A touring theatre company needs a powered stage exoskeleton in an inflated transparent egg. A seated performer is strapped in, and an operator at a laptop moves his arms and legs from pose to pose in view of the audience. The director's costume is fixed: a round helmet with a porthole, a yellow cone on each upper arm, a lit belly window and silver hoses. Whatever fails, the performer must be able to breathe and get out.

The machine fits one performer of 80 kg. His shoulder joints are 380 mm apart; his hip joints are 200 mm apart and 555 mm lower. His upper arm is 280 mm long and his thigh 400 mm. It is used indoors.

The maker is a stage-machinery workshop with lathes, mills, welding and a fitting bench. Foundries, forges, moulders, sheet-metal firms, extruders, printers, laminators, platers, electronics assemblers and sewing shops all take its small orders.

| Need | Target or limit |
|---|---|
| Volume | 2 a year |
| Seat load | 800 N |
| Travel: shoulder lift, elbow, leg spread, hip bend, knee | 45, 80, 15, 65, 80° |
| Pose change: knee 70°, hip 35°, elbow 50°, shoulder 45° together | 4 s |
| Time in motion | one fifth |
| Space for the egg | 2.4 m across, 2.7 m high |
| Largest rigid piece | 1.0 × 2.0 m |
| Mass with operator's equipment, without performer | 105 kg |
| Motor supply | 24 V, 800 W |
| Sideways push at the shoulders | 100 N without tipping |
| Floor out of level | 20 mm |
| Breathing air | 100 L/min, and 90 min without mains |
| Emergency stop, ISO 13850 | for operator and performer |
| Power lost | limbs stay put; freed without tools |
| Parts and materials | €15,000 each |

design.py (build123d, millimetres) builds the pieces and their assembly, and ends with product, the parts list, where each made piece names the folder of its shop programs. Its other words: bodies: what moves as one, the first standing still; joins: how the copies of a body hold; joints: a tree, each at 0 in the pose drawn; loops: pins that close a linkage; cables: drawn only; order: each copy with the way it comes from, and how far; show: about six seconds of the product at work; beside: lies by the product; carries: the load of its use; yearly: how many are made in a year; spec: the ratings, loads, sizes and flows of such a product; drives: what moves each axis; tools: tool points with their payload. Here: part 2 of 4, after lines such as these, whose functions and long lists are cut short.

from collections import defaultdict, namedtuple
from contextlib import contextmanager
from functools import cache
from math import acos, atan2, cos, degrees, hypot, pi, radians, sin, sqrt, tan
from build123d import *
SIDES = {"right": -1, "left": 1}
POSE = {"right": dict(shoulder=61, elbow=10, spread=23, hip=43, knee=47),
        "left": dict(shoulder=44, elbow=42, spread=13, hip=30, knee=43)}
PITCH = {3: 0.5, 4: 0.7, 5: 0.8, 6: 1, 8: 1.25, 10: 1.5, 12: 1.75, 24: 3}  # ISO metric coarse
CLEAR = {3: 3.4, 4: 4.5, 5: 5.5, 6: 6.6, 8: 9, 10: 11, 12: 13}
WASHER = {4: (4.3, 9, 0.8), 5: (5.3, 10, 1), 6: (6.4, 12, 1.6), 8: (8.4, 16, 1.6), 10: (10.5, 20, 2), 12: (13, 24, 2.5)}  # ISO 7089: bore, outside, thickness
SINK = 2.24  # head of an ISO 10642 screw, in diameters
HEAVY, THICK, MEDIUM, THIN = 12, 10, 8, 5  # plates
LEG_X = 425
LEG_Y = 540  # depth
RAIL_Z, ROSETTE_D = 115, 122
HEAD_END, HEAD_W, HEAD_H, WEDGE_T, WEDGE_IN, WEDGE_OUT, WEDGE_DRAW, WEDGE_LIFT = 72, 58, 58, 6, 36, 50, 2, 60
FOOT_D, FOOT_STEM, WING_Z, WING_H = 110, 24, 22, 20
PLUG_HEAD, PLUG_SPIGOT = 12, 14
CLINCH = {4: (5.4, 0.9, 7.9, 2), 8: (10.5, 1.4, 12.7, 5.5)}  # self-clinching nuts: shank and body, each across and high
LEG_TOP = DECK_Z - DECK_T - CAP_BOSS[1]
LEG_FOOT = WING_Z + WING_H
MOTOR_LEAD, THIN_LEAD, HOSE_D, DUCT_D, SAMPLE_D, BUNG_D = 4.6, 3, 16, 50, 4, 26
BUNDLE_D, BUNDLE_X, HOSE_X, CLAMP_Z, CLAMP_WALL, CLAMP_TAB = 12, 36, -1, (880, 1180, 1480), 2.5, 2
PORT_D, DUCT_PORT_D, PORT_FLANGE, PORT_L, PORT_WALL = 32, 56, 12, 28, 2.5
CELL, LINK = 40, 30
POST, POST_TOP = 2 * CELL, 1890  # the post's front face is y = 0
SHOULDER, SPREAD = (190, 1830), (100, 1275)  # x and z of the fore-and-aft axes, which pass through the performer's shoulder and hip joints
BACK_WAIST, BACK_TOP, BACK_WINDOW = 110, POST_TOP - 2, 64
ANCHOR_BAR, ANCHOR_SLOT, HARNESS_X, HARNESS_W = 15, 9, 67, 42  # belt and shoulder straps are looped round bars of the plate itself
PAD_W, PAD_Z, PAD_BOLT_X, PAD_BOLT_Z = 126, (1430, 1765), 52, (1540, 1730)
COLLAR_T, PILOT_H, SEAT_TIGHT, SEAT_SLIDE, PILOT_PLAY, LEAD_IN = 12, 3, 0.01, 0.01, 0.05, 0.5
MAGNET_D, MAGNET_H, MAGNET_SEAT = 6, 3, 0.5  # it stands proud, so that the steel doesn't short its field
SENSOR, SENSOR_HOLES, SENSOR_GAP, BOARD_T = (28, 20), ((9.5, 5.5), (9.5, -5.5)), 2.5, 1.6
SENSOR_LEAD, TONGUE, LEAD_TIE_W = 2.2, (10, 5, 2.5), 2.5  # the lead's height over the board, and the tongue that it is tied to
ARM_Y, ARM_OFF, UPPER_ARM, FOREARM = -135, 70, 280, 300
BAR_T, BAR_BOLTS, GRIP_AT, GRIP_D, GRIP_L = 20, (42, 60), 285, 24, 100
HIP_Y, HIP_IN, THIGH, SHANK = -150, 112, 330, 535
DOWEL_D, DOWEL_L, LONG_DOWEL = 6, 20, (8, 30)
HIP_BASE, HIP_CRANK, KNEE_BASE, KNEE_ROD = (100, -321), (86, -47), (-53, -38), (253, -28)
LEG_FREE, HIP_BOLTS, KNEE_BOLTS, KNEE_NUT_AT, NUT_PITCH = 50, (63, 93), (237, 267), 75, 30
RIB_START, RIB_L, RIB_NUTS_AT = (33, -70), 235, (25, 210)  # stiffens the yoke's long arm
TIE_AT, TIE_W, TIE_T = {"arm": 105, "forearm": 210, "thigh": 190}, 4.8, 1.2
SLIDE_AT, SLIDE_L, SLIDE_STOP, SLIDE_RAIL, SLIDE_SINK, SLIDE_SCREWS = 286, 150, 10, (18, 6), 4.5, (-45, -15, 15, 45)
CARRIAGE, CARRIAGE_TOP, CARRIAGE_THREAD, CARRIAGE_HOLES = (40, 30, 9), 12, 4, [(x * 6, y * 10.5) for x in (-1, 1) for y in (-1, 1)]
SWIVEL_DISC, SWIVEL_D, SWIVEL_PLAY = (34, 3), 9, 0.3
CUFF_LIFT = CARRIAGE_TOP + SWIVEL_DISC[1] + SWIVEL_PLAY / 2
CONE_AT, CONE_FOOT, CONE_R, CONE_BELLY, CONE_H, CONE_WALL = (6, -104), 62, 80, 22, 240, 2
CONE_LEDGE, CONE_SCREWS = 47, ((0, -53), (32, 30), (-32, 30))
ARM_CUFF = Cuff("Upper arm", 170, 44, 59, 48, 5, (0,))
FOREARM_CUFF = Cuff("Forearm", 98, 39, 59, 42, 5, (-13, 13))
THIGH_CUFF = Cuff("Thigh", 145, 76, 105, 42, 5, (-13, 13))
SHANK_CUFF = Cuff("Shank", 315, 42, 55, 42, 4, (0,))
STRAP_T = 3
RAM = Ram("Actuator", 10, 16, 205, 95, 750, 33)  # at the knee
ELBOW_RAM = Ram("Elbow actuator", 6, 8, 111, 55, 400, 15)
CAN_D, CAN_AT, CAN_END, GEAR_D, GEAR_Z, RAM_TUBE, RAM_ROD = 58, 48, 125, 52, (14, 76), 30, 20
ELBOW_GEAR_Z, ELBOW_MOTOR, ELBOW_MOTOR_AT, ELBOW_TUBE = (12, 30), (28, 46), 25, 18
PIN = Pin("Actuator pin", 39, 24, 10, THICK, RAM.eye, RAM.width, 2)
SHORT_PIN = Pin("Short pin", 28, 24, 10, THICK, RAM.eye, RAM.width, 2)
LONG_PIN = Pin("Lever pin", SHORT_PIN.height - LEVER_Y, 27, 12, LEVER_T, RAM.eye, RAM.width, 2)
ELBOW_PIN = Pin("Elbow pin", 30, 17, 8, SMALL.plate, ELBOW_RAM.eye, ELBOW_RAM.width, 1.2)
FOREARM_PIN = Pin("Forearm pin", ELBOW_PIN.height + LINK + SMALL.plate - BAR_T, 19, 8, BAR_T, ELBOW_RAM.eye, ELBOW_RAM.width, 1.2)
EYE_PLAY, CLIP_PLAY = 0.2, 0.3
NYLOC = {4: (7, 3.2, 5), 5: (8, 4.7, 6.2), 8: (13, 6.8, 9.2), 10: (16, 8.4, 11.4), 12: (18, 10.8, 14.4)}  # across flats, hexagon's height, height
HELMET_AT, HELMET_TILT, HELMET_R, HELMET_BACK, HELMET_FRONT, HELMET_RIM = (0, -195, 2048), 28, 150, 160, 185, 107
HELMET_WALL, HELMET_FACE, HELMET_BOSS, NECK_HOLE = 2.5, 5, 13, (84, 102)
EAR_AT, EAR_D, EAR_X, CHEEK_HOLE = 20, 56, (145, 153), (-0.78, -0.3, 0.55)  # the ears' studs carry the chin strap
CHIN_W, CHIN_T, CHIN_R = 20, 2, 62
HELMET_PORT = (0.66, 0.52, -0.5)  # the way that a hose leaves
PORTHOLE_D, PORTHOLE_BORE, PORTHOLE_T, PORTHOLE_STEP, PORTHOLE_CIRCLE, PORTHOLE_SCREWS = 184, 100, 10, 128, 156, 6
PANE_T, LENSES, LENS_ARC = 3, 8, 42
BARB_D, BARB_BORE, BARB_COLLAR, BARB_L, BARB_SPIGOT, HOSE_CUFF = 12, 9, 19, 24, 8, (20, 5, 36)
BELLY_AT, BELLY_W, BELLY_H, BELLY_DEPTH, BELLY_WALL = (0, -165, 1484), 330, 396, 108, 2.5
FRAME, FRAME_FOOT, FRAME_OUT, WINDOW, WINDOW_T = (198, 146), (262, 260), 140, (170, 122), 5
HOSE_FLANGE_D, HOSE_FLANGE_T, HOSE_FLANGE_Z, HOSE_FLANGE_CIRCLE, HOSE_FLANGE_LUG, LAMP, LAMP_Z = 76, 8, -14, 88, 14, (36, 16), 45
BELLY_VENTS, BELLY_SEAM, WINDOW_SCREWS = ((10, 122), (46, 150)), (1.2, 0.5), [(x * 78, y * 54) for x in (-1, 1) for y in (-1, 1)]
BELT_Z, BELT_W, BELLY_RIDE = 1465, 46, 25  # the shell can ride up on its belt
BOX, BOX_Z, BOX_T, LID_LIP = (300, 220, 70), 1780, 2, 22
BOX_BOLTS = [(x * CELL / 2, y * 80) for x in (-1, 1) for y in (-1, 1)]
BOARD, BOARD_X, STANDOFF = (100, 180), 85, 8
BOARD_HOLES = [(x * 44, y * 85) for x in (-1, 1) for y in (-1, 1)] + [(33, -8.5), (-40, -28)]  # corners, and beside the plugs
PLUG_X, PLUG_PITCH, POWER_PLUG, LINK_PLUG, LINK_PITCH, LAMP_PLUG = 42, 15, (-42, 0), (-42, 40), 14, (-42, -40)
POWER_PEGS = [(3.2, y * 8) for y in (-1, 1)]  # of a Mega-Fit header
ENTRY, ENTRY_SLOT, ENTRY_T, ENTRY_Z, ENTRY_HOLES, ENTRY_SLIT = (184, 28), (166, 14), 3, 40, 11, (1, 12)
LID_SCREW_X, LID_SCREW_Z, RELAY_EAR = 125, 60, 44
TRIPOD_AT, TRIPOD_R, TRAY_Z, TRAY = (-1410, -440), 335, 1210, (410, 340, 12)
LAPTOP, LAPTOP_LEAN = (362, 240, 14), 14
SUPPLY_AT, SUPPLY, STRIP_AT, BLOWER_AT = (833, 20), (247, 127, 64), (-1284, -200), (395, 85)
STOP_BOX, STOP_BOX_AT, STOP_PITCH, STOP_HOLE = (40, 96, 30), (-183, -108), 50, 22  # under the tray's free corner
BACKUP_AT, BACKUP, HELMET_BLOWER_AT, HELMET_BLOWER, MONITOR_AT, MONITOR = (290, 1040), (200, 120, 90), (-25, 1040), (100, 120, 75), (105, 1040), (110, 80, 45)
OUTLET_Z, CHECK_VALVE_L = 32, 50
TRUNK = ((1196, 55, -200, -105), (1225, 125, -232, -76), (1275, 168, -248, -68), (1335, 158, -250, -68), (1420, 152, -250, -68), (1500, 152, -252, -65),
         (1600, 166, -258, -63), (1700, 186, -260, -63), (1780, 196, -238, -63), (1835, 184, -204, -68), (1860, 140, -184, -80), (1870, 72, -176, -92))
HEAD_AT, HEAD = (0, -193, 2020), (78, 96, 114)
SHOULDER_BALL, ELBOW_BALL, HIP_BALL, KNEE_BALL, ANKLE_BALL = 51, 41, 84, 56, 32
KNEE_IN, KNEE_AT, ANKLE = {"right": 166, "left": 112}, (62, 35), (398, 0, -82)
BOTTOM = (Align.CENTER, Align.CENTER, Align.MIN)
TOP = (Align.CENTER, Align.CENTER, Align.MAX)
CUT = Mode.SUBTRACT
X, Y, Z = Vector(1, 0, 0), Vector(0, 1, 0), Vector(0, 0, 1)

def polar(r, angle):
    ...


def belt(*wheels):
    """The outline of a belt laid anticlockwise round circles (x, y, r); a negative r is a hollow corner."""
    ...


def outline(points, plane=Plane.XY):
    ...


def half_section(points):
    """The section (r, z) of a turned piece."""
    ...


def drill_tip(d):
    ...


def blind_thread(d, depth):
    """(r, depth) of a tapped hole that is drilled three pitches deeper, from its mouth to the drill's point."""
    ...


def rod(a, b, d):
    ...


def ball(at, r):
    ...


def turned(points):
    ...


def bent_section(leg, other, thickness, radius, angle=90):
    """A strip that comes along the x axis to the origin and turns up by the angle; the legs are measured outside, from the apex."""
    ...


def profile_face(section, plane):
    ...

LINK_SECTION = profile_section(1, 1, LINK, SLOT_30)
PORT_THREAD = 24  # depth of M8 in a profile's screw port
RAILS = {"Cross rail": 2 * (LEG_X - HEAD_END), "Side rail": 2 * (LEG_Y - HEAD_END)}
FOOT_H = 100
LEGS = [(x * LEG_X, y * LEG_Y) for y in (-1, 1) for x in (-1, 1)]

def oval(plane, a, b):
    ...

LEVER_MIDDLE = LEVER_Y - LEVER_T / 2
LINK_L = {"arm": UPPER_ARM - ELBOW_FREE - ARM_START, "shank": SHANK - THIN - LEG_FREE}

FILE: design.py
SHANK_DOWELS = (KNEE_NUT_AT - LEG_FREE, KNEE_ROD[0] - LEG_FREE)  # knee plate and lug can't creep along the slots


def link_profile(length, tapped=False, dowels=()):
    with BuildPart() as p:
        extrude(profile_face(LINK_SECTION, Plane.YZ), length, dir=X)
        for x in dowels:
            with Locations((x, 0)):
                Hole(LONG_DOWEL[0] / 2)
        if tapped:
            add(rod((length, 0, 0), (length - PORT_THREAD, 0, 0), 8), mode=CUT)
    return p.part


def make_arm_profile():
    return link_profile(LINK_L["arm"])


def make_yoke_rib():
    return link_profile(RIB_L)


def make_shank_profile():
    return link_profile(LINK_L["shank"], tapped=True, dowels=SHANK_DOWELS)


def make_slide_rail():
    """Stands on the link at z = 0, along x, with a stop at each end."""
    with BuildPart() as p:
        Box(SLIDE_L, *SLIDE_RAIL, align=BOTTOM)
        with Locations((0, 0, SLIDE_RAIL[1])), GridLocations(SLIDE_L - SLIDE_STOP, 0, 2, 1):
            Box(SLIDE_STOP, SLIDE_RAIL[0], 3, align=BOTTOM)
        with Locations(*[(x, 0, SLIDE_RAIL[1]) for x in SLIDE_SCREWS]):
            CounterBoreHole(3.5 / 2, 3, SLIDE_SINK)
    return p.part


def make_slide_carriage():
    with BuildPart() as p:
        with Locations((0, 0, CARRIAGE_TOP)):
            Box(*CARRIAGE, align=TOP)
        Box(CARRIAGE[0], SLIDE_RAIL[0] + 0.1, SLIDE_RAIL[1] + 0.05, align=BOTTOM, mode=CUT)
        with Locations(*[(x, y, CARRIAGE_TOP) for x, y in CARRIAGE_HOLES]):
            Hole(3 / 2, CARRIAGE_THREAD)
    return p.part


def swivel_outside():
    """From the journal's end, on which the washer is drawn down, to the disc's rim."""
    (d, t), r = SWIVEL_DISC, SWIVEL_D / 2
    top = t + SHANK_CUFF.floor + SWIVEL_PLAY
    return [(r - 0.3, top), (r, top - 0.3), (r, t), (d / 2 - LEAD_IN, t), (d / 2, t - LEAD_IN)]


def make_cuff_swivel():
    outer = swivel_outside()
    with BuildPart() as p:
        revolve(half_section([(6 / 2, outer[0][1]), *outer, (SWIVEL_DISC[0] / 2, 0), (6 / 2, 0)]), Axis.Z)
        with Locations(*[(x, y, SWIVEL_DISC[1]) for x, y in CARRIAGE_HOLES]):
            CounterSinkHole(CLEAR[3] / 2, SINK * 3 / 2, counter_sink_angle=90)
    return p.part


BUTTON_D, BUTTON_BORE, BUTTON_IN, BUTTON_SET = 12, 12.1, 16, 8  # a set screw holds the button, so that its lead isn't twisted
GRIP_THREAD, GRIP_BORE, GRIP_WAY = 13, 76, (72, 6)  # the button's lead leaves by a grommet in a cross hole


def make_grip():
    """z = 0 lies on the forearm bar; the stop button is pushed into the other end."""
    r, floor = GRIP_D / 2, GRIP_L - GRIP_BORE
    room = [(BUTTON_BORE / 2, GRIP_L), (BUTTON_BORE / 2, floor), (0, floor - drill_tip(BUTTON_BORE))]
    with BuildPart() as p:
        revolve(half_section([*blind_thread(8, GRIP_THREAD)[::-1], (r - 1, 0), (r, 1), (r, GRIP_L - 1), (r - 1, GRIP_L), *room]), Axis.Z)
        add([rod((0, 0, GRIP_L - depth), (GRIP_D, 0, GRIP_L - depth), d) for depth, d in (GRIP_WAY, (BUTTON_SET, 4))], mode=CUT)
    return p.part


def make_grip_button():
    return turned([(0, -BUTTON_IN), (BUTTON_D / 2, -BUTTON_IN), (BUTTON_D / 2, 0), (9, 0), (9, 3), (6.5, 3), (6.5, 6), (5, 7), (0, 7)])


def make_grommet():
    wall, r = (GRIP_D - BUTTON_D) / 2, GRIP_WAY[1] / 2
    return turned([(THIN_LEAD / 2, -wall), (r, -wall), (r, 0), (r + 1.5, 0), (r + 1.5, 1.5), (THIN_LEAD / 2, 1.5)])


def cuff(c, swivels=False):
    """Stands on the link at z = 0, along x. The strap runs through a tunnel under its lip; fixed by one screw, it has two ribs that key it in the profile's slot."""
    length, wing = c.strap + 10, polar(c.radius + STRAP_T + 3.5, 38)
    with BuildPart() as p:
        with BuildSketch(Plane.YZ):
            Polygon((-LINK / 2, 0), (LINK / 2, 0), (wing[1], c.reach - wing[0] - 3), (wing[1] * 0.8, c.reach - wing[0] * 0.8), (-wing[1] * 0.8, c.reach - wing[0] * 0.8), (-wing[1], c.reach - wing[0] - 3), align=None)
            with Locations((0, c.reach)):
                Circle(c.radius - 2.5, mode=CUT)
        extrude(amount=length / 2, both=True)
        with BuildSketch(Plane.YZ):
            with Locations((0, c.reach)):
                Circle(c.radius + STRAP_T + 0.3)
                Circle(c.radius, mode=CUT)
        extrude(amount=c.strap / 2 + 0.5, both=True, mode=CUT)
        if len(c.screws) == 1 and not swivels:
            with Locations(*[(way * (length / 2 - 7), 0) for way in (-1, 1)]):
                Box(14, 7.7, 2, align=TOP)
        with Locations(*[(x, 0, c.reach) for x in c.screws]):
            CounterBoreHole((SWIVEL_D + SWIVEL_PLAY if swivels else CLEAR[6]) / 2, 6.5, c.reach - c.floor)
    return p.part


def make_upper_arm_cuff():
    return cuff(ARM_CUFF)


def make_forearm_cuff():
    return cuff(FOREARM_CUFF)


def make_thigh_cuff():
    return cuff(THIGH_CUFF)


def make_shank_cuff():
    return cuff(SHANK_CUFF, swivels=True)


def strap(c, thickness=STRAP_T):
    """In its cuff's coordinates."""
    with BuildPart() as p:
        with BuildSketch(Plane.YZ):
            with Locations((0, c.reach)):
                Circle(c.radius + thickness)
                Circle(c.radius, mode=CUT)
        extrude(amount=c.strap / 2, both=True)
    return p.part


def make_cone_mount():
    """A horseshoe that lifts the cone over the shoulder plate's screws."""
    with BuildPart() as p:
        with BuildSketch():
            Circle(CONE_FOOT)
            Circle(CONE_LEDGE, mode=CUT)
            with Locations((0, LEVER_MIDDLE - CONE_AT[1] - 14)):
                Rectangle(2 * CONE_FOOT, CONE_FOOT, align=(Align.CENTER, Align.MIN), mode=CUT)
            with Locations(*CONE_SCREWS):
                Circle(7)
                Circle(CLEAR[4] / 2, mode=CUT)
        extrude(amount=MEDIUM)
    return p.part


def cone_section(wall):
    with BuildSketch(Plane.XZ) as s:
        Polygon((0, 0), (CONE_FOOT - wall * 1.2, 0), (CONE_R + 5 - wall * 1.2, CONE_BELLY), (5 - wall, CONE_H - wall * 2), (0, CONE_H - wall * 2), align=None)
        fillet(s.vertices().sort_by(Axis.X)[-1], 26 - wall)
        fillet(s.vertices().group_by(Axis.Y)[-1].sort_by(Axis.X)[-1], 5 - wall)
    return s.sketch


def make_cone():
    with BuildPart() as p:
        revolve(cone_section(0), Axis.Z)
        revolve(cone_section(CONE_WALL), Axis.Z, mode=CUT)
        with BuildSketch():  # a ledge for the screw bosses
            Circle(CONE_FOOT - 1)
            Circle(CONE_LEDGE, mode=CUT)
        extrude(amount=3)
        with Locations(*CONE_SCREWS):
            Cylinder(5.5, 12, align=BOTTOM)
            Cylinder(1.65, 12, align=BOTTOM, mode=CUT)
    return p.part


# ---------------------------------------------------------------- actuators and their pins
def clip_level(pin):
    """The R-clip's middle, over the eye and a washer."""
    return pin.height + pin.eye + EYE_PLAY + WASHER[pin.bore][2] + pin.wire / 2


def pin_ends(pin):
    """The tail's end, past its washer and nut, and the journal's."""
    return -round(pin.grip + WASHER[pin.thread][2] + NYLOC[pin.thread][2] + 2), round(clip_level(pin) + pin.wire + 2)


def hexagon_chamfer(pin, face, way):
    rise = 0.1 * pin.flats
    return [(pin.flats / 2 - LEAD_IN, face), (pin.flats / 2 + rise, face + way * rise * 0.6)]


def pin_journal(pin):
    """From the clip's end to the stand-off."""
    r, end = (pin.bore - PILOT_PLAY) / 2, pin_ends(pin)[1]
    return [(r - 1, end), (r, end - 1), (r, pin.height), *hexagon_chamfer(pin, pin.height, -1)]


def pin_tail(pin):
    """From the thread's end to the stand-off: no undercut, for the thread runs out on the plain shank, inside the plate."""
    r, lead, end = pin.thread / 2, 0.8 * PITCH[pin.thread], pin_ends(pin)[0]
    return [(r - lead, end), (r, end + lead), (r, -0.4), (r + 0.4, 0), *hexagon_chamfer(pin, 0, 1)]


def actuator_pin(pin):
    low, high = pin_ends(pin)
    with BuildPart() as p:
        with BuildSketch(Plane.XY.offset(low)):
            RegularPolygon(pin.flats / 2, 6, major_radius=False)
        extrude(amount=high - low)
        revolve(half_section([(0, high), *pin_journal(pin), *pin_tail(pin)[::-1], (0, low)]), Axis.Z, mode=Mode.INTERSECT)
        add(rod((-pin.bore, 0, clip_level(pin)), (pin.bore, 0, clip_level(pin)), pin.wire + CLIP_PLAY), mode=CUT)
    return p.part


def make_short_pin():
    return actuator_pin(SHORT_PIN)


def make_actuator_pin():
    return actuator_pin(PIN)


def make_lever_pin():
    return actuator_pin(LONG_PIN)


def make_elbow_pin():
    return actuator_pin(ELBOW_PIN)


def make_forearm_pin():
    return actuator_pin(FOREARM_PIN)


def eye(ram, reach):
    """A lug about the x axis, on a neck that runs along z."""
    with BuildPart() as p:
        with BuildSketch(Plane.YZ):
            Circle(ram.eye)
            with Locations((0, reach / 2)):
                Rectangle(1.6 * ram.eye, abs(reach))
            Circle(ram.eye / 2, mode=CUT)
        extrude(amount=ram.width / 2, both=True)
    return p.part


def make_actuator_motor():
    """Worm head and motor can: the foot's eye is the origin, the rod runs out along z, the can stands along x."""
    with BuildPart() as p:
        with Locations((0, 0, GEAR_Z[0])):
            Cylinder(GEAR_D / 2, GEAR_Z[1] - GEAR_Z[0], align=BOTTOM)
        chamfer(p.edges().filter_by(GeomType.CIRCLE), 5)
        can = [(0, 0), (19, 0), (19, 30), (CAN_D / 2 + 1, 34), (CAN_D / 2 + 1, 42), (CAN_D / 2, 42), (CAN_D / 2, CAN_END - 12), (CAN_D / 2 - 1, CAN_END - 12), (CAN_D / 2 - 1, CAN_END - 5),
               (CAN_D / 2 - 3, CAN_END - 3), (9, CAN_END - 3), (8, CAN_END), (0, CAN_END)]
        add(Plane((0, 0, CAN_AT), z_dir=X) * turned(can))
        add(eye(RAM, GEAR_Z[0] + 1))
        with Locations((0, 0, 32)):
            Cylinder(RAM_ROD / 2 + 0.05, GEAR_Z[1], align=BOTTOM, mode=CUT)
    return p.part


def actuator_tube(ram):
    r, end = RAM_TUBE / 2, ram.closed - 20
    return turned([(RAM_ROD / 2 + 0.05, GEAR_Z[1]), (r, GEAR_Z[1]), (r, end - 12), (r + 1, end - 12), (r + 1, end - 1), (r, end), (RAM_ROD / 2 + 0.05, end)])


def actuator_rod(ram, d, length):
    """Its eye is the origin."""
    neck = ram.eye + 6
    with BuildPart() as p:
        with Locations((0, 0, -neck)):
            Cylinder(d / 2, length - neck, align=TOP)
        add(eye(ram, -neck - 1))
    return p.part


def big_rod(ram):
    return actuator_rod(ram, RAM_ROD, ram.closed - 33)


def make_elbow_actuator():
    """The motor lies beside the tube, toward +y, and drives the lead screw through spur gears."""
    (low, high), (d, length) = ELBOW_GEAR_Z, ELBOW_MOTOR
    with BuildPart() as p:
        with BuildSketch(Plane.XY.offset(low)):
            add(belt((0, 0, ELBOW_TUBE / 2 + 4), (0, ELBOW_MOTOR_AT, d / 2 + 1)))
        extrude(amount=high - low)
        with BuildSketch(Plane.XY.offset(high)):
            RectangleRounded(ELBOW_TUBE, ELBOW_TUBE, 3)
        extrude(amount=ELBOW_RAM.closed - 15 - high)
        add([rod((0, ELBOW_MOTOR_AT, high), (0, ELBOW_MOTOR_AT, high + length), d), eye(ELBOW_RAM, low + 1)])
        add(rod((0, 0, 20), (0, 0, ELBOW_RAM.closed), 10.1), mode=CUT)
    return p.part


def make_elbow_actuator_rod():
    return actuator_rod(ELBOW_RAM, 10, ELBOW_RAM.closed - 21)


# ---------------------------------------------------------------- helmet and belly shell
HELMET = Plane(HELMET_AT, x_dir=X, z_dir=(0, -cos(radians(HELMET_TILT)), -sin(radians(HELMET_TILT))))
UPRIGHT = Plane(HELMET.to_local_coords(Vector(HEAD_AT)), x_dir=X, z_dir=(0, cos(radians(HELMET_TILT)), -sin(radians(HELMET_TILT))))  # the head, seen from the helmet
PORTHOLE_ROW = [polar(PORTHOLE_CIRCLE / 2, 90 + k * 360 / PORTHOLE_SCREWS) for k in range(PORTHOLE_SCREWS)]


def helmet_section(wall, face):
    with BuildSketch(Plane.XZ) as s:
        with BuildLine():
            EllipticalCenterArc((0, 0), HELMET_R - wall, HELMET_BACK - wall, start_angle=-90, arc_size=90)
            TangentArc((HELMET_R - wall, 0), (HELMET_RIM - wall + face * 0.45, HELMET_FRONT - face), tangent=(0, 1))
            Polyline((HELMET_RIM - wall + face * 0.45, HELMET_FRONT - face), (0, HELMET_FRONT - face), (0, wall - HELMET_BACK))
        make_face()
        fillet(s.vertices().group_by(Axis.Y)[-1].sort_by(Axis.X)[-1], 10 - wall * 2)
    return s.sketch


def helmet_ports():
    ways = [Vector(side * HELMET_PORT[0], *HELMET_PORT[1:]).normalized() for side in SIDES.values()]
    return [Plane(way * (HELMET_R + 6), z_dir=way) for way in ways]


def ears():
    return [Plane((side * EAR_X[1], 0, EAR_AT), z_dir=X * side) for side in SIDES.values()]


def make_helmet():
    with BuildPart() as p:
        revolve(helmet_section(0, 0), Axis.Z)
        revolve(helmet_section(HELMET_WALL, HELMET_FACE), Axis.Z, mode=CUT)
        with BuildSketch(UPRIGHT):
            Ellipse(*NECK_HOLE)
        extrude(amount=-2 * HELMET_R, mode=CUT)
        with Locations((0, 0, HELMET_FRONT)):
            Hole(PORTHOLE_BORE / 2 + 2, HELMET_FACE + 1)
            with Locations(*PORTHOLE_ROW):  # blind bosses keep the screws' points from the face
                Cylinder(5.5, HELMET_BOSS, align=TOP)
                Hole(1.65, HELMET_BOSS - 2.5)
        with Locations(*ears()):
            Cone(EAR_D / 2 + 3, EAR_D / 2, EAR_X[1] - EAR_X[0], align=TOP)
            Hole(CLEAR[4] / 2, EAR_X[1] - EAR_X[0])
        add(rod((0, 0, 0), Vector(CHEEK_HOLE).normalized() * 2 * HELMET_R, 6), mode=CUT)
        with Locations(*helmet_ports()):
            Cylinder(BARB_COLLAR / 2 + 3, BARB_SPIGOT + 2, align=TOP)
            Hole(BARB_D / 2 + 0.15, BARB_SPIGOT + 3)
    return p.part


def skull():
    """About the head's middle."""
    with BuildPart() as p:
        Sphere(1, rotation=(0, 0, 90))
        scale(by=HEAD)
    return p.part


def make_helmet_liner():
    """A foam cap between the shell and the head, down to the brow all round."""
    with BuildPart() as p:
        revolve(helmet_section(HELMET_WALL, HELMET_FACE), Axis.Z)
        with BuildSketch(UPRIGHT.offset(25)):
            Ellipse(NECK_HOLE[0] - 2, NECK_HOLE[1] - 2)
        extrude(amount=2 * HELMET_R, mode=Mode.INTERSECT)
        add(UPRIGHT * skull(), mode=CUT)
    return p.part


EAR = HELMET.from_local_coords((0, 0, EAR_AT))  # midway between the studs


def make_chin_strap():
    """From stud to stud under the chin."""
    chin, top = HEAD_AT[2] - HEAD[2] + CHIN_R + 2 - EAR.Z, CHIN_W / 2
    with BuildPart() as p:
        for grow, mode in ((CHIN_T, Mode.ADD), (0, CUT)):
            x, r = EAR_X[0] - CHIN_T - 5, 5 + grow
            extrude(Plane.XZ * belt((x, 3 * top, r), (-x, 3 * top, r), (-x, -top, r), (0, chin, CHIN_R + grow), (x, -top, r)), CHIN_W / 2, both=True, mode=mode)
        split(bisect_by=Plane.XY.offset(top), keep=Keep.BOTTOM)
        add(rod((-EAR_X[1], 0, 0), (EAR_X[1], 0, 0), CLEAR[4]), mode=CUT)
    return p.part


def porthole_inside():
    """From the face back: the step for the lenses, the bore, the pane's seat."""
    step, bore = PORTHOLE_STEP / 2, PORTHOLE_BORE / 2
    return [(step, PORTHOLE_T), (step, PORTHOLE_T - PANE_T), (bore, PORTHOLE_T - PANE_T), (bore, PANE_T), (step, PANE_T), (step, 0)]


def make_porthole_ring():
    r = PORTHOLE_D / 2
    with BuildPart() as p:
        revolve(half_section([(r, 0), (r, PORTHOLE_T - 2), (r - 2, PORTHOLE_T), *porthole_inside()]), Axis.Z)
        with Locations(*PORTHOLE_ROW):
            Hole(CLEAR[4] / 2)
    return p.part


def make_porthole_pane():
    with BuildPart() as p:
        Cylinder(PORTHOLE_STEP / 2 - 0.5, PANE_T, align=BOTTOM)
    return p.part


def make_porthole_lens():
    with BuildPart() as p:
        with BuildSketch():
            SlotArc(Edge.make_circle((PORTHOLE_STEP + PORTHOLE_BORE) / 4, start_angle=5 - LENS_ARC / 2, end_angle=LENS_ARC / 2 - 5), 11)
        extrude(amount=PANE_T)
    return p.part


def barb_outside():
    """From the hose's end to the collar's rim."""
    r = BARB_D / 2
    return [(r - 0.7, BARB_L), (r + 0.5, BARB_L - 6), (r + 0.5, BARB_L - 7), (r - 0.5, BARB_L - 7), (r - 0.5, BARB_L - 10), (r + 0.5, BARB_L - 10), (r + 0.5, 5), (BARB_COLLAR / 2 - LEAD_IN, 5), (BARB_COLLAR / 2, 5 - LEAD_IN)]


def barb_spigot():
    return [(BARB_D / 2 - LEAD_IN, -BARB_SPIGOT), (BARB_D / 2, LEAD_IN - BARB_SPIGOT), (BARB_D / 2, 0), (BARB_COLLAR / 2, 0)]


def make_hose_barb():
    return turned([(BARB_BORE / 2, BARB_L), *barb_outside(), *barb_spigot()[::-1], (BARB_BORE / 2, -BARB_SPIGOT)])


def make_hose_cuff():
    """The hose's moulded end, stretched over the barb; in the barb's coordinates."""
    d, start, end = HOSE_CUFF
    return turned([(BARB_D / 2, start), (d / 2, start), (d / 2, end - 4), (HOSE_D / 2, end), (BARB_D / 2, end)])


BELLY = Plane(BELLY_AT, x_dir=X, z_dir=-Y)
BELLY_LEAN = 22
WINDOW_Z = FRAME_OUT - WINDOW_T - 2  # the ledge that the window lies on
HOSE_FLANGE_ROW = [polar(HOSE_FLANGE_CIRCLE / 2, 45 + k * 90) for k in range(4)]
WINDOW_WAY = (0, HOSE_FLANGE_Z, BARB_BORE + 1)


def belly_room(wall):
    """y is up and z forward: an oval drum, and the window's frame on it."""
    with BuildPart() as p:
        with BuildSketch(Plane.XZ):
            Ellipse(BELLY_W / 2 - wall, BELLY_DEPTH - wall)
        extrude(amount=BELLY_H, both=True)
        with BuildSketch(Plane.XY.offset(52)):
            RectangleRounded(FRAME_FOOT[0] - 2 * wall, FRAME_FOOT[1] - 2 * wall, 24 - wall)
        with BuildSketch(Plane.XY.offset(FRAME_OUT - 4 * wall)):
            RectangleRounded(FRAME[0] + 0.4 * wall, FRAME[1] + 1.9 * wall, 12 - wall)
        loft(ruled=True)
    return p.part


def make_belly_shell():
    """It leans, as it lies in the printer."""
    belt_at, slot = BELT_Z - BELLY_AT[2] - BELLY_RIDE / 2, BELT_W + BELLY_RIDE + 1
    with BuildPart() as p:
        add(belly_room(0))
        add(belly_room(BELLY_WALL), mode=CUT)
        with BuildSketch(Plane.XY.offset(8)):
            SlotOverall(BELLY_H, BELLY_W + 2, rotation=90)
        extrude(amount=FRAME_OUT, mode=Mode.INTERSECT)
        with BuildSketch(Plane.XY.offset(FRAME_OUT)):
            RectangleRounded(*WINDOW, 3)
        extrude(amount=WINDOW_Z - FRAME_OUT, mode=CUT)
        with Locations((0, 0, WINDOW_Z)):
            Box(WINDOW[0] - 12, WINDOW[1] - 12, 20, mode=CUT)
            with Locations(*WINDOW_SCREWS):
                Cylinder(6, 8, align=TOP)
                Hole(1.1, 8)
        for side in SIDES.values():  # a loop at each flank for the waist belt
            with Locations(Pos(side * 138, belt_at, 30) * Rot(Y=-side * 33)):
                with Locations((side, 0, 0)):
                    Box(13, slot + 14, 30)
                with Locations(*[(side * 7, way * (slot / 2 + 4.5), -5) for way in (-1, 1)]):
                    Box(24, 5, 14)
                Box(5, slot, 30, mode=CUT)
        add(belly_room(0), mode=Mode.INTERSECT)
        with Locations(*[(side * x, y, BELLY_DEPTH) for side in SIDES.values() for x, y in BELLY_VENTS]):
            Hole(2.5, 20)
        with Locations((0, BELLY_H / 2, BELLY_DEPTH)):
            Box(BELLY_SEAM[0], BELLY_H / 2 - BELLY_VENTS[0][1], 2 * BELLY_SEAM[1], align=(Align.CENTER, Align.MAX, Align.CENTER), mode=CUT)
    with BuildPart() as leaning:
        add(p.part, rotation=(BELLY_LEAN, 0, 0))
    return leaning.part


def make_belly_window():
    with BuildPart() as p:
        with BuildSketch():
            RectangleRounded(WINDOW[0] - 1, WINDOW[1] - 1, 3)
            with Locations(WINDOW_WAY[:2]):
                Circle(WINDOW_WAY[2] / 2, mode=CUT)
                with Locations(*HOSE_FLANGE_ROW):
                    Circle(CLEAR[4] / 2, mode=CUT)
            with Locations((0, LAMP_Z)):
                Circle(3, mode=CUT)
            with Locations(*WINDOW_SCREWS):
                Circle(1.8, mode=CUT)  # the coarse clearance lets the acrylic move
        extrude(amount=WINDOW_T)
    return p.part


def make_hose_flange():
    with BuildPart() as p:
        Cylinder(HOSE_FLANGE_D / 2, HOSE_FLANGE_T, align=BOTTOM)
        fillet(p.edges().sort_by(Axis.Z)[-1], 3)
        with BuildSketch():
            for turn in (45, 135):
                SlotCenterToCenter(HOSE_FLANGE_CIRCLE, HOSE_FLANGE_LUG, rotation=turn)
        extrude(amount=HOSE_FLANGE_T / 2)
        Hole(BARB_D / 2 + 0.15)
        with Locations(*HOSE_FLANGE_ROW):
            Hole(CLEAR[4] / 2)
    return p.part


def make_lamp():
    with BuildPart() as p:
        with BuildSketch():
            SlotOverall(*LAMP)
        extrude(amount=7)
        fillet(p.edges().group_by(Axis.Z)[-1], 3)
    return p.part


# ---------------------------------------------------------------- control box
def box_standoffs():
    boards = [(side * (BOARD_X + x), side * y) for side in SIDES.values() for x, y in BOARD_HOLES]
    return boards + [(0, -RELAY_EAR), (0, RELAY_EAR)]


def box_walls():
    """Each wall's way out, its distance, its length, whether cables pass it, and whether the lid is screwed to it; +y is up."""
    w, h, _ = BOX
    return [(X, w / 2, h - 4 * BOX_T, True, False), (-X, w / 2, h - 4 * BOX_T, True, False), (-Y, h / 2, w - 4 * BOX_T, True, True), (Y, h / 2, w - 4 * BOX_T, False, True)]


def wall_plane(way, distance):
    return Plane(way * distance, x_dir=Z.cross(way), z_dir=way)


def make_control_box():
    with BuildPart() as p:
        Box(BOX[0] - 4 * BOX_T, BOX[1] - 4 * BOX_T, BOX_T, align=BOTTOM)
        for way, distance, length, entry, screwed in box_walls():
            extrude(Plane(way * distance, x_dir=way, z_dir=way.cross(Z)) * bent_section(2 * BOX_T + 1, BOX[2], BOX_T, BOX_T), length / 2, both=True)
            with BuildSketch(wall_plane(way, distance)):
                if entry:
                    with Locations((0, ENTRY_Z)):
                        SlotOverall(*ENTRY_SLOT)
                if screwed:
                    with Locations((-LID_SCREW_X, LID_SCREW_Z), (LID_SCREW_X, LID_SCREW_Z)):
                        Circle(CLINCH[4][0] / 2)
            extrude(amount=-BOX_T, mode=CUT)
        for places, d in ((BOX_BOLTS, CLEAR[8]), (box_standoffs(), 4.2)):
            with Locations(*places):
                Cylinder(d / 2, BOX_T, align=BOTTOM, mode=CUT)
    return p.part


LID_HALF = BOX[1] / 2 + BOX_T
LID_RISE = 2 * BOX_T  # the lid's bends clear the walls' edges
LID_HOLE = BOX[2] + LID_RISE - LID_SCREW_Z
LID_VENTS = [(side * BOARD_X, k * 14) for side in SIDES.values() for k in range(-4, 5)]
VENT = (70, 5)


def make_box_lid():
    """Its outer face is z = 0."""
    with BuildPart() as p:
        for way in (Y, -Y):
            extrude(Plane(way * LID_HALF, x_dir=way, z_dir=way.cross(Z)) * bent_section(LID_HALF, LID_LIP, BOX_T, BOX_T), BOX[0] / 2, both=True)
        add([rod((x, -BOX[1], LID_HOLE), (x, BOX[1], LID_HOLE), CLEAR[4]) for x in (-LID_SCREW_X, LID_SCREW_X)], mode=CUT)
        with BuildSketch():
            with Locations(*LID_VENTS):
                SlotOverall(*VENT)
        extrude(amount=BOX_T, mode=CUT)
    return p.part


def entry_holes():
    return [(k - ENTRY_HOLES // 2) * PLUG_PITCH for k in range(ENTRY_HOLES)]


def make_cable_entry():
    """A rubber plate that grips thin and thick leads in turn; a slit across each hole lets its plug through."""
    with BuildPart() as p:
        with BuildSketch():
            RectangleRounded(*ENTRY, 4)
            for k, x in enumerate(entry_holes()):
                with Locations((x, 0)):
                    Circle((MOTOR_LEAD if k % 2 else THIN_LEAD) / 2, mode=CUT)
                    Rectangle(*ENTRY_SLIT, mode=CUT)
        extrude(amount=ENTRY_T)
    return p.part


def make_drive_board():
    with BuildPart() as p:
        with BuildSketch():
            Rectangle(*BOARD)
            with Locations(*BOARD_HOLES):
                Circle(1.6, mode=CUT)
            with Locations(POWER_PLUG), Locations(*POWER_PEGS):
                Circle(1.5, mode=CUT)
        extrude(amount=BOARD_T)
    return p.part


RELAY = (44, 72, 24)


def make_safety_relay():
    with BuildPart() as p:
        Box(*RELAY, align=BOTTOM)
        with BuildSketch():
            SlotOverall(2 * RELAY_EAR + 12, 12, rotation=90)
        extrude(amount=BOARD_T)
        with Locations((0, -RELAY_EAR), (0, RELAY_EAR)):
            Hole(CLEAR[3] / 2)
    return p.part


# ---------------------------------------------------------------- beside the egg
def make_tripod():
    hub, stay = 630, 0.5
    with BuildPart() as p:
        with BuildSketch(Plane.XY.offset(TRAY_Z)):
            RectangleRounded(*TRAY[:2], 20)
            with Locations(STOP_BOX_AT), GridLocations(0, STOP_PITCH, 1, 2):
                Circle(STOP_HOLE / 2 + 0.25, mode=CUT)
        extrude(amount=-TRAY[2])
        revolve(half_section([(0, 60), (22, 60), (22, 110), (18, 110), (18, hub - 25), (58, hub - 25), (58, hub + 10), (50, hub + 22), (19, hub + 22), (19, 805), (22, 805), (22, 900),
                              (17.5, 900), (17.5, TRAY_Z - 50), (26, TRAY_Z - 40), (40, TRAY_Z - TRAY[2]), (0, TRAY_Z - TRAY[2])]), Axis.Z)
        for turn in (-90, 30, 150):
            top, foot = Vector(*polar(38, turn), hub - 10), Vector(*polar(TRIPOD_R, turn), 20)
            add([rod(top, foot, 32), rod(foot + (top - foot) * 0.07, foot, 37), ball(foot, 20), rod((*polar(10, turn), 85), top + (foot - top) * stay, 12)])
    return p.part


LID_PLANE = Plane((0, LAPTOP[1] / 2 - 8, LAPTOP[2] - 4), x_dir=X, z_dir=(0, -cos(radians(LAPTOP_LEAN)), sin(radians(LAPTOP_LEAN))))


def make_laptop():
    with BuildPart() as p:
        with BuildSketch():
            RectangleRounded(*LAPTOP[:2], 10)
        extrude(amount=LAPTOP[2])
        with Locations((0, 30, LAPTOP[2])):
            Box(280, 110, 2, mode=CUT)
        with Locations(LID_PLANE):
            Box(LAPTOP[0] - 20, 40, 24, align=(Align.CENTER, Align.MIN, Align.MAX), mode=CUT)
    return p.part


def make_laptop_lid():
    with BuildPart() as p:
        with BuildSketch():
            with Locations((0, LAPTOP[1] / 2 + 3)):
                RectangleRounded(LAPTOP[0], LAPTOP[1] - 10, 10)
            with Locations((0, 5)):
                Rectangle(LAPTOP[0] - 21, 10)
        extrude(amount=-6)
    return p.part


def make_laptop_screen():
    with BuildPart() as p:
        with Locations((0, LAPTOP[1] / 2 + 5)):
            Box(LAPTOP[0] - 18, LAPTOP[1] - 32, 1, align=BOTTOM)
    return p.part


def make_stop_box():
    """The contact blocks of the operator's two buttons, whose collars draw it up against the tray."""
    with BuildPart() as p:
        Box(*STOP_BOX, align=TOP)
        fillet(p.edges().filter_by(Axis.Z), 6)
        with GridLocations(0, STOP_PITCH, 1, 2):
            Hole(STOP_HOLE / 2, STOP_THREAD + 2)
    return p.part


STOP_THREAD = 10


def panel_button(head):
    """For the usual 22 mm panel hole."""
    return turned([(0, -TRAY[2] - STOP_THREAD), (STOP_HOLE / 2, -TRAY[2] - STOP_THREAD), (STOP_HOLE / 2, 0), (14.5, 0), (14.5, 8), *head])


def make_stop_button():
    """In front of the screen and beside the keys, with nothing over it."""
    return panel_button([(11, 8), (11, 20), (20, 20), (20, 27), (14, 32), (0, 33)])


def make_reset_button():
    return panel_button([(11, 8), (11, 7), (0, 7)])


def make_power_supply():
    with BuildPart() as p:
        Box(*SUPPLY, align=BOTTOM)
        fillet(p.edges().filter_by(Axis.X), 2)
        with Locations((60, 0, SUPPLY[2])), GridLocations(9, 0, 9, 1):
            Box(4, 70, 4, mode=CUT)
        with Locations((-55, -SUPPLY[1] / 2, SUPPLY[2] - 18)):  # the switch's recess
            Box(18, 6, 12, mode=CUT)
    return p.part


def make_power_strip():
    with BuildPart() as p:
        Box(135, 52, 30, align=BOTTOM)
        fillet(p.edges().filter_by(Axis.Z), 8)
        with Locations((0, 0, 30)), GridLocations(42, 0, 3, 1):
            Hole(17, 6)
    return p.part


BLOWER_OUT = 75

def make_blower():
    """Its outlet points to -x."""
    with BuildPart() as p:
        Cylinder(55, 62, align=BOTTOM)
        fillet(p.edges().filter_by(GeomType.CIRCLE), 8)
        add([rod((0, 0, 62), (0, 0, 82), 56), rod((0, 0, OUTLET_Z), (-BLOWER_OUT, 0, OUTLET_Z), DUCT_D + 2 * PORT_WALL)])
        add([rod((0, 0, 20), (0, 0, 82), 44), rod((0, 0, OUTLET_Z), (-BLOWER_OUT, 0, OUTLET_Z), DUCT_D)], mode=CUT)
    return p.part


def make_check_valve():
    """Its spigot, below z = 0, goes into the blower and the duct into its socket."""
    r, socket = DUCT_D / 2, CHECK_VALVE_L - 16
    return turned([(r - 2, -14), (r - 0.1, -14), (r - 0.1, 0), (r + PORT_WALL, 0), (r + 6, 4), (r + 6, socket - 6), (r + PORT_WALL, socket), (r + PORT_WALL, CHECK_VALVE_L), (r, CHECK_VALVE_L), (r, socket), (r - 2, socket)])


def floor_unit(size, socket=None):
    """A bought unit in its case; a hose of that diameter is pushed into its front."""
    with BuildPart() as p:
        Box(*size, align=BOTTOM)
        fillet(p.edges().filter_by(Axis.Z), 10)
        if socket:
            add(rod((0, -size[1] / 2, OUTLET_Z), (0, 15 - size[1] / 2, OUTLET_Z), socket), mode=CUT)
    return p.part


def make_backup_supply():
    return floor_unit(BACKUP)


def make_helmet_blower():
    return floor_unit(HELMET_BLOWER, HOSE_D)


def make_air_monitor():
    return floor_unit(MONITOR, SAMPLE_D)


def make_mains_plug():
    return turned([(0, 0), (16.5, 0), (16.5, 10), (8, 20), (0, 20)])


def make_laptop_charger():
    with BuildPart() as p:
        Cylinder(16.5, 7, align=BOTTOM)
        with BuildSketch(Plane.XY.offset(7)):
            RectangleRounded(40, 44, 6)
        extrude(amount=20)
    return p.part


# ---------------------------------------------------------------- standard parts
def p_clip(bore, reach):
    """DIN 3016, rubber-lined: the screw is the origin, and the loop lies toward +x, along y."""
    r = bore / 2 + CLAMP_WALL
    with BuildPart() as p:
        with BuildSketch(Plane.XZ):
            with Locations((reach, r)):
                Circle(r)
            with Locations((-9, 0)):
                Rectangle(reach + 9, CLAMP_TAB, align=Align.MIN)
            with Locations((reach, r)):
                Circle(bore / 2, mode=CUT)
        extrude(amount=10, both=True)
        Hole(8.4 / 2)
    return p.part


def make_cable_clip():
    return p_clip(BUNDLE_D, BUNDLE_X - CELL / 2)


def make_hose_clip():
    return p_clip(HOSE_D, HOSE_X + CELL / 2)


def cable_tie(wide, high, band=TIE_W):
    """Round a link and the leads on it, about the x axis."""
    with BuildPart() as p:
        with BuildSketch(Plane.YZ):
            RectangleRounded(wide + 2 * TIE_T, high + 2 * TIE_T, TIE_T)
            Rectangle(wide, high, mode=CUT)
        extrude(amount=band / 2, both=True)
    return p.part


def make_arm_tie():
    return cable_tie(LINK + MOTOR_LEAD, LINK)


def make_forearm_tie():
    return cable_tie(LINK + THIN_LEAD, BAR_T)


def make_thigh_tie():
    return cable_tie(LINK, LINK + THICK + MOTOR_LEAD)


def make_lead_tie():
    return cable_tie(TONGUE[1], TONGUE[2] + THIN_LEAD + 0.2, LEAD_TIE_W)


def dowel(d, length):
    lead = d / 10
    return turned([(0, 0), (d / 2 - lead, 0), (d / 2, lead), (d / 2, length - lead), (d / 2 - lead, length), (0, length)])


def make_dowel():
    return dowel(DOWEL_D, DOWEL_L)


def make_long_dowel():
    return dowel(*LONG_DOWEL)


def fastener(standard, d, length):
    """The bearing face, or the top of a countersunk head or a set screw, is z = 0."""
    shank = [(0, -length), (d / 2 - 0.1 * d, -length), (d / 2, 0.1 * d - length)]
    if standard == "ISO10642":
        head, top = [(d / 2, -(SINK - 1) * d / 2), (SINK * d / 2, 0)], 0
    elif standard == "ISO4026":
        head, top = [(d / 2, 0)], 0
    elif standard == "ISO4762":
        r, top = {3: 5.5, 4: 7, 5: 8.5, 6: 10, 8: 13}[d] / 2, d
        head = [(d / 2, 0), (r, 0), (r, 0.9 * d), (r - 0.1 * d, d)]
    elif standard == "ISO7380":
        r, top = {3: 5.7, 4: 7.6, 6: 10.5, 8: 14, 10: 17.5}[d] / 2, 0.55 * d
        head = [(d / 2, 0), (r, 0), (r, 0.08 * d), (0.9 * r, 0.22 * d), (0.7 * r, 0.4 * d), (0.42 * r, top)]
    else:
        r, top = 0.95 * d, 0.83 * d
        shank, head = [(0, -length), (0.1 * d, -length), (d / 2, 0.8 * d - length)], [(d / 2, 0), (r, 0), (r, 0.48 * d), (0.66 * r, top)]
    with BuildPart() as p:
        revolve(half_section([*shank, *head, (0, top)]), Axis.Z)
        with BuildSketch(Plane.XY.offset(top)):
            RegularPolygon((0.4 if standard == "ISO4762" else 0.3) * d, 6, major_radius=False)
        extrude(amount=-0.4 * d, mode=CUT)
    return p.part


def nyloc(d):
    flats, hexagon, height = NYLOC[d]
    with BuildPart() as p:
        with BuildSketch():
            RegularPolygon(flats / 2, 6, major_radius=False)
        extrude(amount=hexagon)
        with Locations((0, 0, hexagon)):
            Cone(0.47 * flats, 0.4 * flats, height - hexagon, align=BOTTOM)
        Hole(d / 2)
    return p.part


def washer(bore, outside, thickness):
    return turned([(bore / 2, 0), (outside / 2, 0), (outside / 2, thickness), (bore / 2, thickness)])


def r_clip(pin):
    """Its straight leg lies along x through the pin, and its bent leg springs over it; a finger pulls it out by the loop, toward -x."""
    loop, low, peak = 0.8 * pin.bore, 1.5 * pin.wire, (pin.bore + pin.wire) / sqrt(2) - 0.1
    back = loop * (1 + sqrt(2)) + peak - 2 * low
    bend = (loop / sqrt(2) - back, loop + loop / sqrt(2))
    with BuildPart() as p:
        with BuildLine():
            Line((pin.bore, 0), (-back, 0))
            ThreePointArc((-back, 0), (-back - loop, loop), bend)
            FilletPolyline(bend, (low - peak, low), (0, peak), (peak - low, low), (peak + 0.5 * low, 2.5 * low), radius=pin.wire)
        with BuildSketch(Plane.YZ.offset(pin.bore)):
            Circle(pin.wire / 2)
        sweep()
    return p.part


def make_magnet():
    return turned([(0, 0), (MAGNET_D / 2, 0), (MAGNET_D / 2, MAGNET_H), (0, MAGNET_H)])


def make_standoff():
    return turned([(1.5, 0), (2.1, 0), (2.1, STANDOFF), (1.5, STANDOFF)])


def clinch_nut(d):
    shank, deep, body, high = CLINCH[d]
    return turned([(d / 2, -deep), (shank / 2, -deep), (shank / 2, 0), (body / 2, 0), (body / 2, high), (d / 2, high)])


# ---------------------------------------------------------------- the skeleton
class Frame:
    """An origin and three axes, which are left-handed on one side of the machine."""

    def __init__(self, origin, x, y, z):
        self.origin, self.x, self.y, self.z = Vector(origin), x, y, z

    def at(self, x=0.0, y=0.0, z=0.0):
        return self.origin + self.x * x + self.y * y + self.z * z

    def local(self, point):
        return tuple((point - self.origin).dot(axis) for axis in (self.x, self.y, self.z))

    def moved(self, x=0.0, y=0.0, z=0.0):
        return Frame(self.at(x, y, z), self.x, self.y, self.z)

    def swung(self, angle):
        c, s = polar(1, angle)
        return Frame(self.origin, self.x * c + self.y * s, self.y * c - self.x * s, self.z)

    def stand(self, x=0.0, y=0.0, z=0.0, up=1):
        """For a piece that is symmetric about its own x-z plane."""
        return Location(Plane(self.at(x, y, z), x_dir=self.x, z_dir=self.z * up))

    def lay(self, z, thickness):
        """For a plate with through holes, which is turned over on one side."""
        return self.stand(z=z) if self.x.cross(self.y).dot(self.z) > 0 else self.stand(z=z + thickness, up=-1)


Limbs = namedtuple("Limbs", "shoulder lever arm elbow forearm spread yoke hip thigh knee shank")


@cache
def limbs(side):
    """The frames of one side: x runs along a link, z along the axis on which it turns."""
    pose, out = POSE[side], X * SIDES[side]
    shoulder, spread = (Frame(out * x + Z * z, -Z, out, Y) for x, z in (SHOULDER, SPREAD))
    lever, yoke = shoulder.swung(pose["shoulder"]), spread.swung(pose["spread"])
    arm = Frame(lever.at(0, ARM_OFF, ARM_Y), lever.x, -Y, lever.y)
    hip = Frame(yoke.at(0, HIP_IN, HIP_Y), yoke.x, -Y, yoke.y)
    elbow, thigh = arm.moved(UPPER_ARM), hip.swung(pose["hip"])
    knee = thigh.moved(THIGH)
    return Limbs(shoulder, lever, arm, elbow, elbow.swung(pose["elbow"]), spread, yoke, hip, thigh, knee, knee.swung(-pose["knee"]))


def limb(rows):
    """A smooth body along x through circles (x, y, z, r)."""
    return Solid.make_loft([Wire.make_circle(r, Plane((x, y, z), x_dir=-Y, z_dir=X)) for x, y, z, r in rows])


def trunk_skin(grow):
    last = len(TRUNK) - 1
    return Solid.make_loft([oval(Plane((0, (front + back) / 2, z + grow * (k > last - 3))), w + grow, (back - front) / 2 + grow).outer_wire() for k, (z, w, front, back) in enumerate(TRUNK)])


ARM_LINE = -LINK / 2 - ARM_CUFF.reach


def make_trunk():
    with BuildPart() as p:
        add(trunk_skin(0))
        for side in SIDES:
            add([ball(limbs(side).arm.at(8, 0, ARM_LINE), SHOULDER_BALL), ball(limbs(side).thigh.at(0, 0, -HIP_IN), HIP_BALL)], mode=CUT)
    return p.part


def make_head():
    with BuildPart() as p:
        add(skull())
        add(rod((0, 42, TRUNK[-1][0] - HEAD_AT[2]), (0, 42, -40), 76))
        add(ball((0, 12 - HEAD[1], -32), 16))
    return p.part


def make_upper_arm():
    """Along x about the limb's own middle."""
    c = ARM_CUFF
    with BuildPart() as p:
        add(limb([(8, 0, 0, SHOULDER_BALL - 1), (70, 0, 0, 52), (c.at - 35, 0, 0, c.radius + 0.5), (c.at + 35, 0, 0, c.radius - 1), (UPPER_ARM, 0, 0, ELBOW_BALL - 1)]))
        add([ball((8, 0, 0), SHOULDER_BALL), ball((UPPER_ARM, 0, 0), ELBOW_BALL)])
    return p.part


WRIST = GRIP_AT - 62


def make_forearm():
    with BuildPart() as p:
        add(limb([(8, 0, 0, ELBOW_BALL - 2), (FOREARM_CUFF.at - 25, 0, 0, FOREARM_CUFF.radius), (FOREARM_CUFF.at + 25, 0, 0, FOREARM_CUFF.radius - 1), (WRIST - 40, 0, 0, 30), (WRIST, 0, 0, 26)]))
        add(ball((0, 0, 0), ELBOW_BALL), mode=CUT)
    return p.part


def make_hand():
    """Four fingers round the grip, which is the z axis."""
    reach = WRIST - GRIP_AT
    with BuildPart() as p:
        with BuildSketch(Plane.XZ):
            with Locations((GRIP_D / 2 + 11, 0)), GridLocations(0, 17, 1, 4):
                Circle(10.5)
            with Locations((GRIP_D / 2 + 5, 0)):
                Rectangle(10, 56)
        revolve(axis=Axis.Z)
        loft([oval(Plane((x, 0, 0), x_dir=Z, z_dir=X), w, t) for x, w, t in ((reach, 26, 25), (reach + 22, 33, 27), (-15, 34, 25))])
    return p.part


def leg_point(side, *point):
    """A leg's own coordinates are those of its link, with z turned round where that makes them right-handed."""
    return (point[0], point[1], point[2] * -SIDES[side], *point[3:])


def knee_ball(side, frame):
    return leg_point(side, *frame.local(limbs(side).shank.at(*KNEE_AT, -KNEE_IN[side])))


def strap_room(side, c, lift=0):
    return Plane(leg_point(side, c.at, 0, -LINK / 2 - lift), x_dir=X, z_dir=leg_point(side, 0, 0, -1)) * strap(c, 30)


def thigh(side):
    c, knee = THIGH_CUFF, knee_ball(side, limbs(side).thigh)
    rows = [(0, 0, -HIP_IN, HIP_BALL - 1), (70, 0, -HIP_IN - 3, 82), (c.at, 0, -LINK / 2 - c.reach, c.radius + 3), (270, -6, -0.4 * (LINK / 2 + c.reach) - 0.6 * KNEE_IN[side], 68)]
    with BuildPart() as p:
        add(limb([*(leg_point(side, *row) for row in rows), (*knee, KNEE_BALL - 1)]))
        add([ball(leg_point(side, 0, 0, -HIP_IN), HIP_BALL), ball(knee, KNEE_BALL)])
        add(strap_room(side, c), mode=CUT)
    return p.part


def calf(side):
    c, knee = SHANK_CUFF, knee_ball(side, limbs(side).shank)
    line = LINK / 2 + CUFF_LIFT + c.reach
    rows = [(170, 8, -0.45 * line - 0.55 * KNEE_IN[side], 58), (250, 0, -0.85 * line - 0.15 * KNEE_IN[side], 52), (c.at, 0, -line, c.radius + 1.5), (*ANKLE, ANKLE_BALL - 1)]
    with BuildPart() as p:
        add(limb([(*knee, KNEE_BALL - 2), *(leg_point(side, *row) for row in rows)]))
        add(ball(leg_point(side, *ANKLE), ANKLE_BALL))
        hollow = rod(knee, Vector(knee) + Vector(-20, -150, 0), 2 * KNEE_BALL - 4)  # takes the thigh when the knee is bent
        add([ball(knee, KNEE_BALL), hollow, strap_room(side, c, CUFF_LIFT)], mode=CUT)
    return p.part


def make_foot():
    """The ankle is the origin, the toes point along x."""
    rows = ((-52, 12, -36, -54), (-42, 27, -14, -69), (-10, 34, 12, -74), (35, 36, 8, -72), (85, 43, -22, -72), (135, 48, -42, -73), (160, 44, -51, -72))  # x, half width, top, sole
    with BuildPart() as p:
        loft([oval(Plane((x, 0, (top + sole) / 2), x_dir=Y, z_dir=X), w, (top - sole) / 2) for x, w, top, sole in rows])
        add([ball((164 - k * k, 17 * k, -61.5), 11) for k in range(-2, 3)])
        add(ball((0, 0, 0), ANKLE_BALL), mode=CUT)
    return p.part


HARNESS_T, ANCHOR_TAIL, BELT_LEAVES, HARNESS_LEAVES = 3, 60, 92, 130  # the last two: how far in front of the post the webbing leaves the trunk
PAD_FRONT = -61


def webbing(face, back=0):
    """What lies on the trunk within an outline in x and z, from the front as far as y = back."""
    with BuildPart() as p:
        extrude(Pos(0, back, 0) * face, 300, dir=-Y)
        add(trunk_skin(HARNESS_T), mode=Mode.INTERSECT)
        add(trunk_skin(0), mode=CUT)
    return p.part


# Where webbing is fast to the back plate: each bar lies from its plane's origin on along x, and the tail leaves from that side toward -y
BELT_ANCHORS = [Plane((side * BACK_WAIST, 0, BELT_Z), x_dir=-X * side, z_dir=-Z * side) for side in SIDES.values()]
HARNESS_ANCHORS = [Plane((side * HARNESS_X, 0, BACK_TOP - ANCHOR_BAR), x_dir=Z, z_dir=-X) for side in SIDES.values()]


def make_anchor_loop():
    """The webbing's end, passed through the slot, round the bar, and box-stitched to itself."""
    with BuildPart() as p:
        with BuildSketch():
            with Locations((ANCHOR_BAR / 2, -THICK / 2)):
                RectangleRounded(ANCHOR_BAR + 2 * HARNESS_T, THICK + 2 * HARNESS_T, HARNESS_T)
                Rectangle(ANCHOR_BAR, THICK, mode=CUT)
            with Locations((0, -THICK)):
                Rectangle(HARNESS_T, ANCHOR_TAIL - THICK, align=Align.MAX)
        extrude(amount=HARNESS_W / 2, both=True)
    return p.part


def tail(anchor, reach, wide):
    """From an anchor loop forward to the trunk."""
    return anchor * Solid.make_box(HARNESS_T, reach + HARNESS_T - ANCHOR_TAIL, wide, Plane((-HARNESS_T, -reach - HARNESS_T, -wide / 2)))


def make_waist_belt():
    with BuildPart() as p:
        add(webbing(outline([(x * 200, BELT_Z + z * BELT_W / 2) for x, z in ((-1, -1), (1, -1), (1, 1), (-1, 1))], Plane.XZ)))
        add([tail(anchor, BELT_LEAVES, HARNESS_W) for anchor in BELT_ANCHORS])
    return p.part


def make_harness():
    """A strap up from the waist belt that forks over the shoulders to the back plate."""
    top, inner, outer = TRUNK[-1][0] + 10, HARNESS_X - HARNESS_W / 2, HARNESS_X + HARNESS_W / 2
    fork = [(HARNESS_W / 2, BELT_Z + BELT_W / 2), (HARNESS_W / 2, 1738), (outer, top - 20), (outer, top), (inner, top), (inner, top - 20)]
    with BuildPart() as p:
        add(webbing(outline([*fork, (0, 1786), *((-x, z) for x, z in fork[::-1])], Plane.XZ), -HARNESS_LEAVES))
        add([tail(anchor, HARNESS_LEAVES, HARNESS_W - 1) for anchor in HARNESS_ANCHORS])
    return p.part


PAD_THREAD = 12


def make_back_pad():
    """In the product's coordinates."""
    with BuildPart() as p:
        with BuildSketch(Plane.XZ.offset(THICK)):
            with Locations((0, sum(PAD_Z) / 2)):
                RectangleRounded(PAD_W, PAD_Z[1] - PAD_Z[0], 20)
        extrude(amount=-PAD_FRONT - THICK)
        fillet(p.edges().group_by(Axis.Y)[0], 8)
        add([rod((x, -THICK, z), (x, -THICK - PAD_THREAD, z), 6) for x in (-PAD_BOLT_X, PAD_BOLT_X) for z in PAD_BOLT_Z], mode=CUT)
    return p.part


# ---------------------------------------------------------------- putting it together
PLACES, BODIES = defaultdict(list), defaultdict(list, frame=[])
JOINS, JOINTS, LOOPS, DRIVES, TOOLS, CABLES, SCREWS = [], [], [], [], [], [], {}
STEPS = [[]]  # the order; groups that are being built lie on top of it
ENDS = {}  # the last stations of each motor's and each sensor's lead
SCREW_NAMES = {"ISO4762": "Cap screw", "ISO7380": "Button screw", "ISO10642": "Countersunk screw", "ISO4026": "Set screw", "TAPPING": "Tapping screw"}


def xyz(v):
    return [round(c, 5) for c in Vector(v)]


def place(piece, body, where):
    PLACES[piece].append(Location(where))
    BODIES[body].append(f"{piece}-{len(PLACES[piece])}")
    return BODIES[body][-1]


def step(copies, way=None, travel=40):
    STEPS[-1].append({"put": list(copies), **({"in_place": way} if isinstance(way, str) else {} if way is None else {"from": xyz(way), "travel": round(travel)})})


def put(piece, body, where, way=None, travel=40):
    step([copy := place(piece, body, where)], way, travel)
    return copy


@contextmanager
def group(name, way, travel=60):
    """What is put inside is built aside, and then comes in from that way."""
    STEPS.append([])
    yield
    steps = STEPS.pop()
    STEPS[-1].append({"group": name, "steps": steps})
    step([f"@{name}"], way, travel)


def screws(standard, d, length, body, points, way):
    """Screws whose heads bear at the points and face that way. Those in metal go in with medium-strength threadlocker."""
    size = f"{'' if standard == 'TAPPING' else 'M'}{d}x{length}"
    SCREWS[piece := f"{SCREW_NAMES[standard]} {size}"] = (standard, d, length, f"{standard} {size}")
    copies = [place(piece, body, Plane(point, z_dir=way)) for point in points]
    step(copies, way, length + 2)
    return copies


def washers(d, body, points, way):
    """They spread a head's or a nut's load. Gives the points on their backs."""
    step([place(f"Washer M{d}", body, Plane(point, z_dir=way)) for point in points], way, 25)
    return [point + way * WASHER[d][2] for point in points]


def nuts(d, body, points, way):
    step([place(f"Nylon nut M{d}", body, Plane(point, z_dir=way)) for point in points], way, NYLOC[d][2] + 10)


def join(kind, first, *others):
    JOINS.extend([first, other, kind] for other in others)


def platform():
    """Each wedge is captive in its head: it is lifted to let the rosette in, then hammered home, and locks by its 5 degree taper."""
    for k, (piece, out, along) in enumerate((("Cross rail", -Y, X), ("Cross rail", Y, X), ("Side rail", -X, Y), ("Side rail", X, Y))):
        middle, half = Vector(out.X * LEG_X, out.Y * LEG_Y, RAIL_Z), RAILS[piece] / 2
        with group(f"rail {k + 1}", Z):
            rail = put(piece, "frame", Plane(middle - along * half, z_dir=along))
            for way in (-along, along):
                at, wedge = Plane(middle + way * (half + HEAD_END), x_dir=-way, z_dir=Z), f"wedge {len(PLACES['Wedge']) + 1}"
                step(end := [place("Rail head", "frame", at), place("Wedge", wedge, at)], way)
                join("weld", rail, end[0])
                JOINTS.append({"name": wedge, "type": "slide", "on": "frame", "moves": wedge, "at": xyz(at.from_local_coords((WEDGE_IN, 0, 0))), "axis": xyz(Z), "range": [0, WEDGE_LIFT]})
    for k, (x, y) in enumerate(LEGS):
        with group(f"leg {k + 1}", Vector(x / LEG_X, y / LEG_Y), 120):
            leg = put("Leg tube", "frame", Pos(x, y, LEG_FOOT + PLUG_HEAD))
            join("weld", leg, put("Rosette", "frame", Pos(x, y, RAIL_Z - MEDIUM / 2), -Z, 90),  # MIG, all round
                 put("Leg cap", "frame", Pos(x, y, LEG_TOP) * Rot(X=180), Z), put("Leg plug", "frame", Pos(x, y, LEG_FOOT), -Z))
            with group(f"foot {k + 1}", -Z, 80):
                put("Levelling foot", "frame", Pos(x, y, 0))
                put("Wing nut", "frame", Pos(x, y, WING_Z), Z, FOOT_H)
        STEPS[-1][-1]["aside"] = {f"Wedge-{n}": [0, 0, WEDGE_LIFT] for n, at in enumerate(PLACES["Wedge"], 1) if (at.position - (x, y, RAIL_Z)).length < 1}


def post_nuts(normal, spots):
    """Slot nuts in one face of the post, slid down from its top; the spots are (across, z), the lowest first."""
    face, across = Vector(0, POST / 2, 0) + normal * POST / 2, Z.cross(normal)
    for z in sorted({z for _, z in spots}):
        step([place("Slot nut M8", "frame", Plane(face + across * a + Z * z, x_dir=Z, z_dir=normal)) for a, h in spots if h == z], Z, POST_TOP - z + 15)
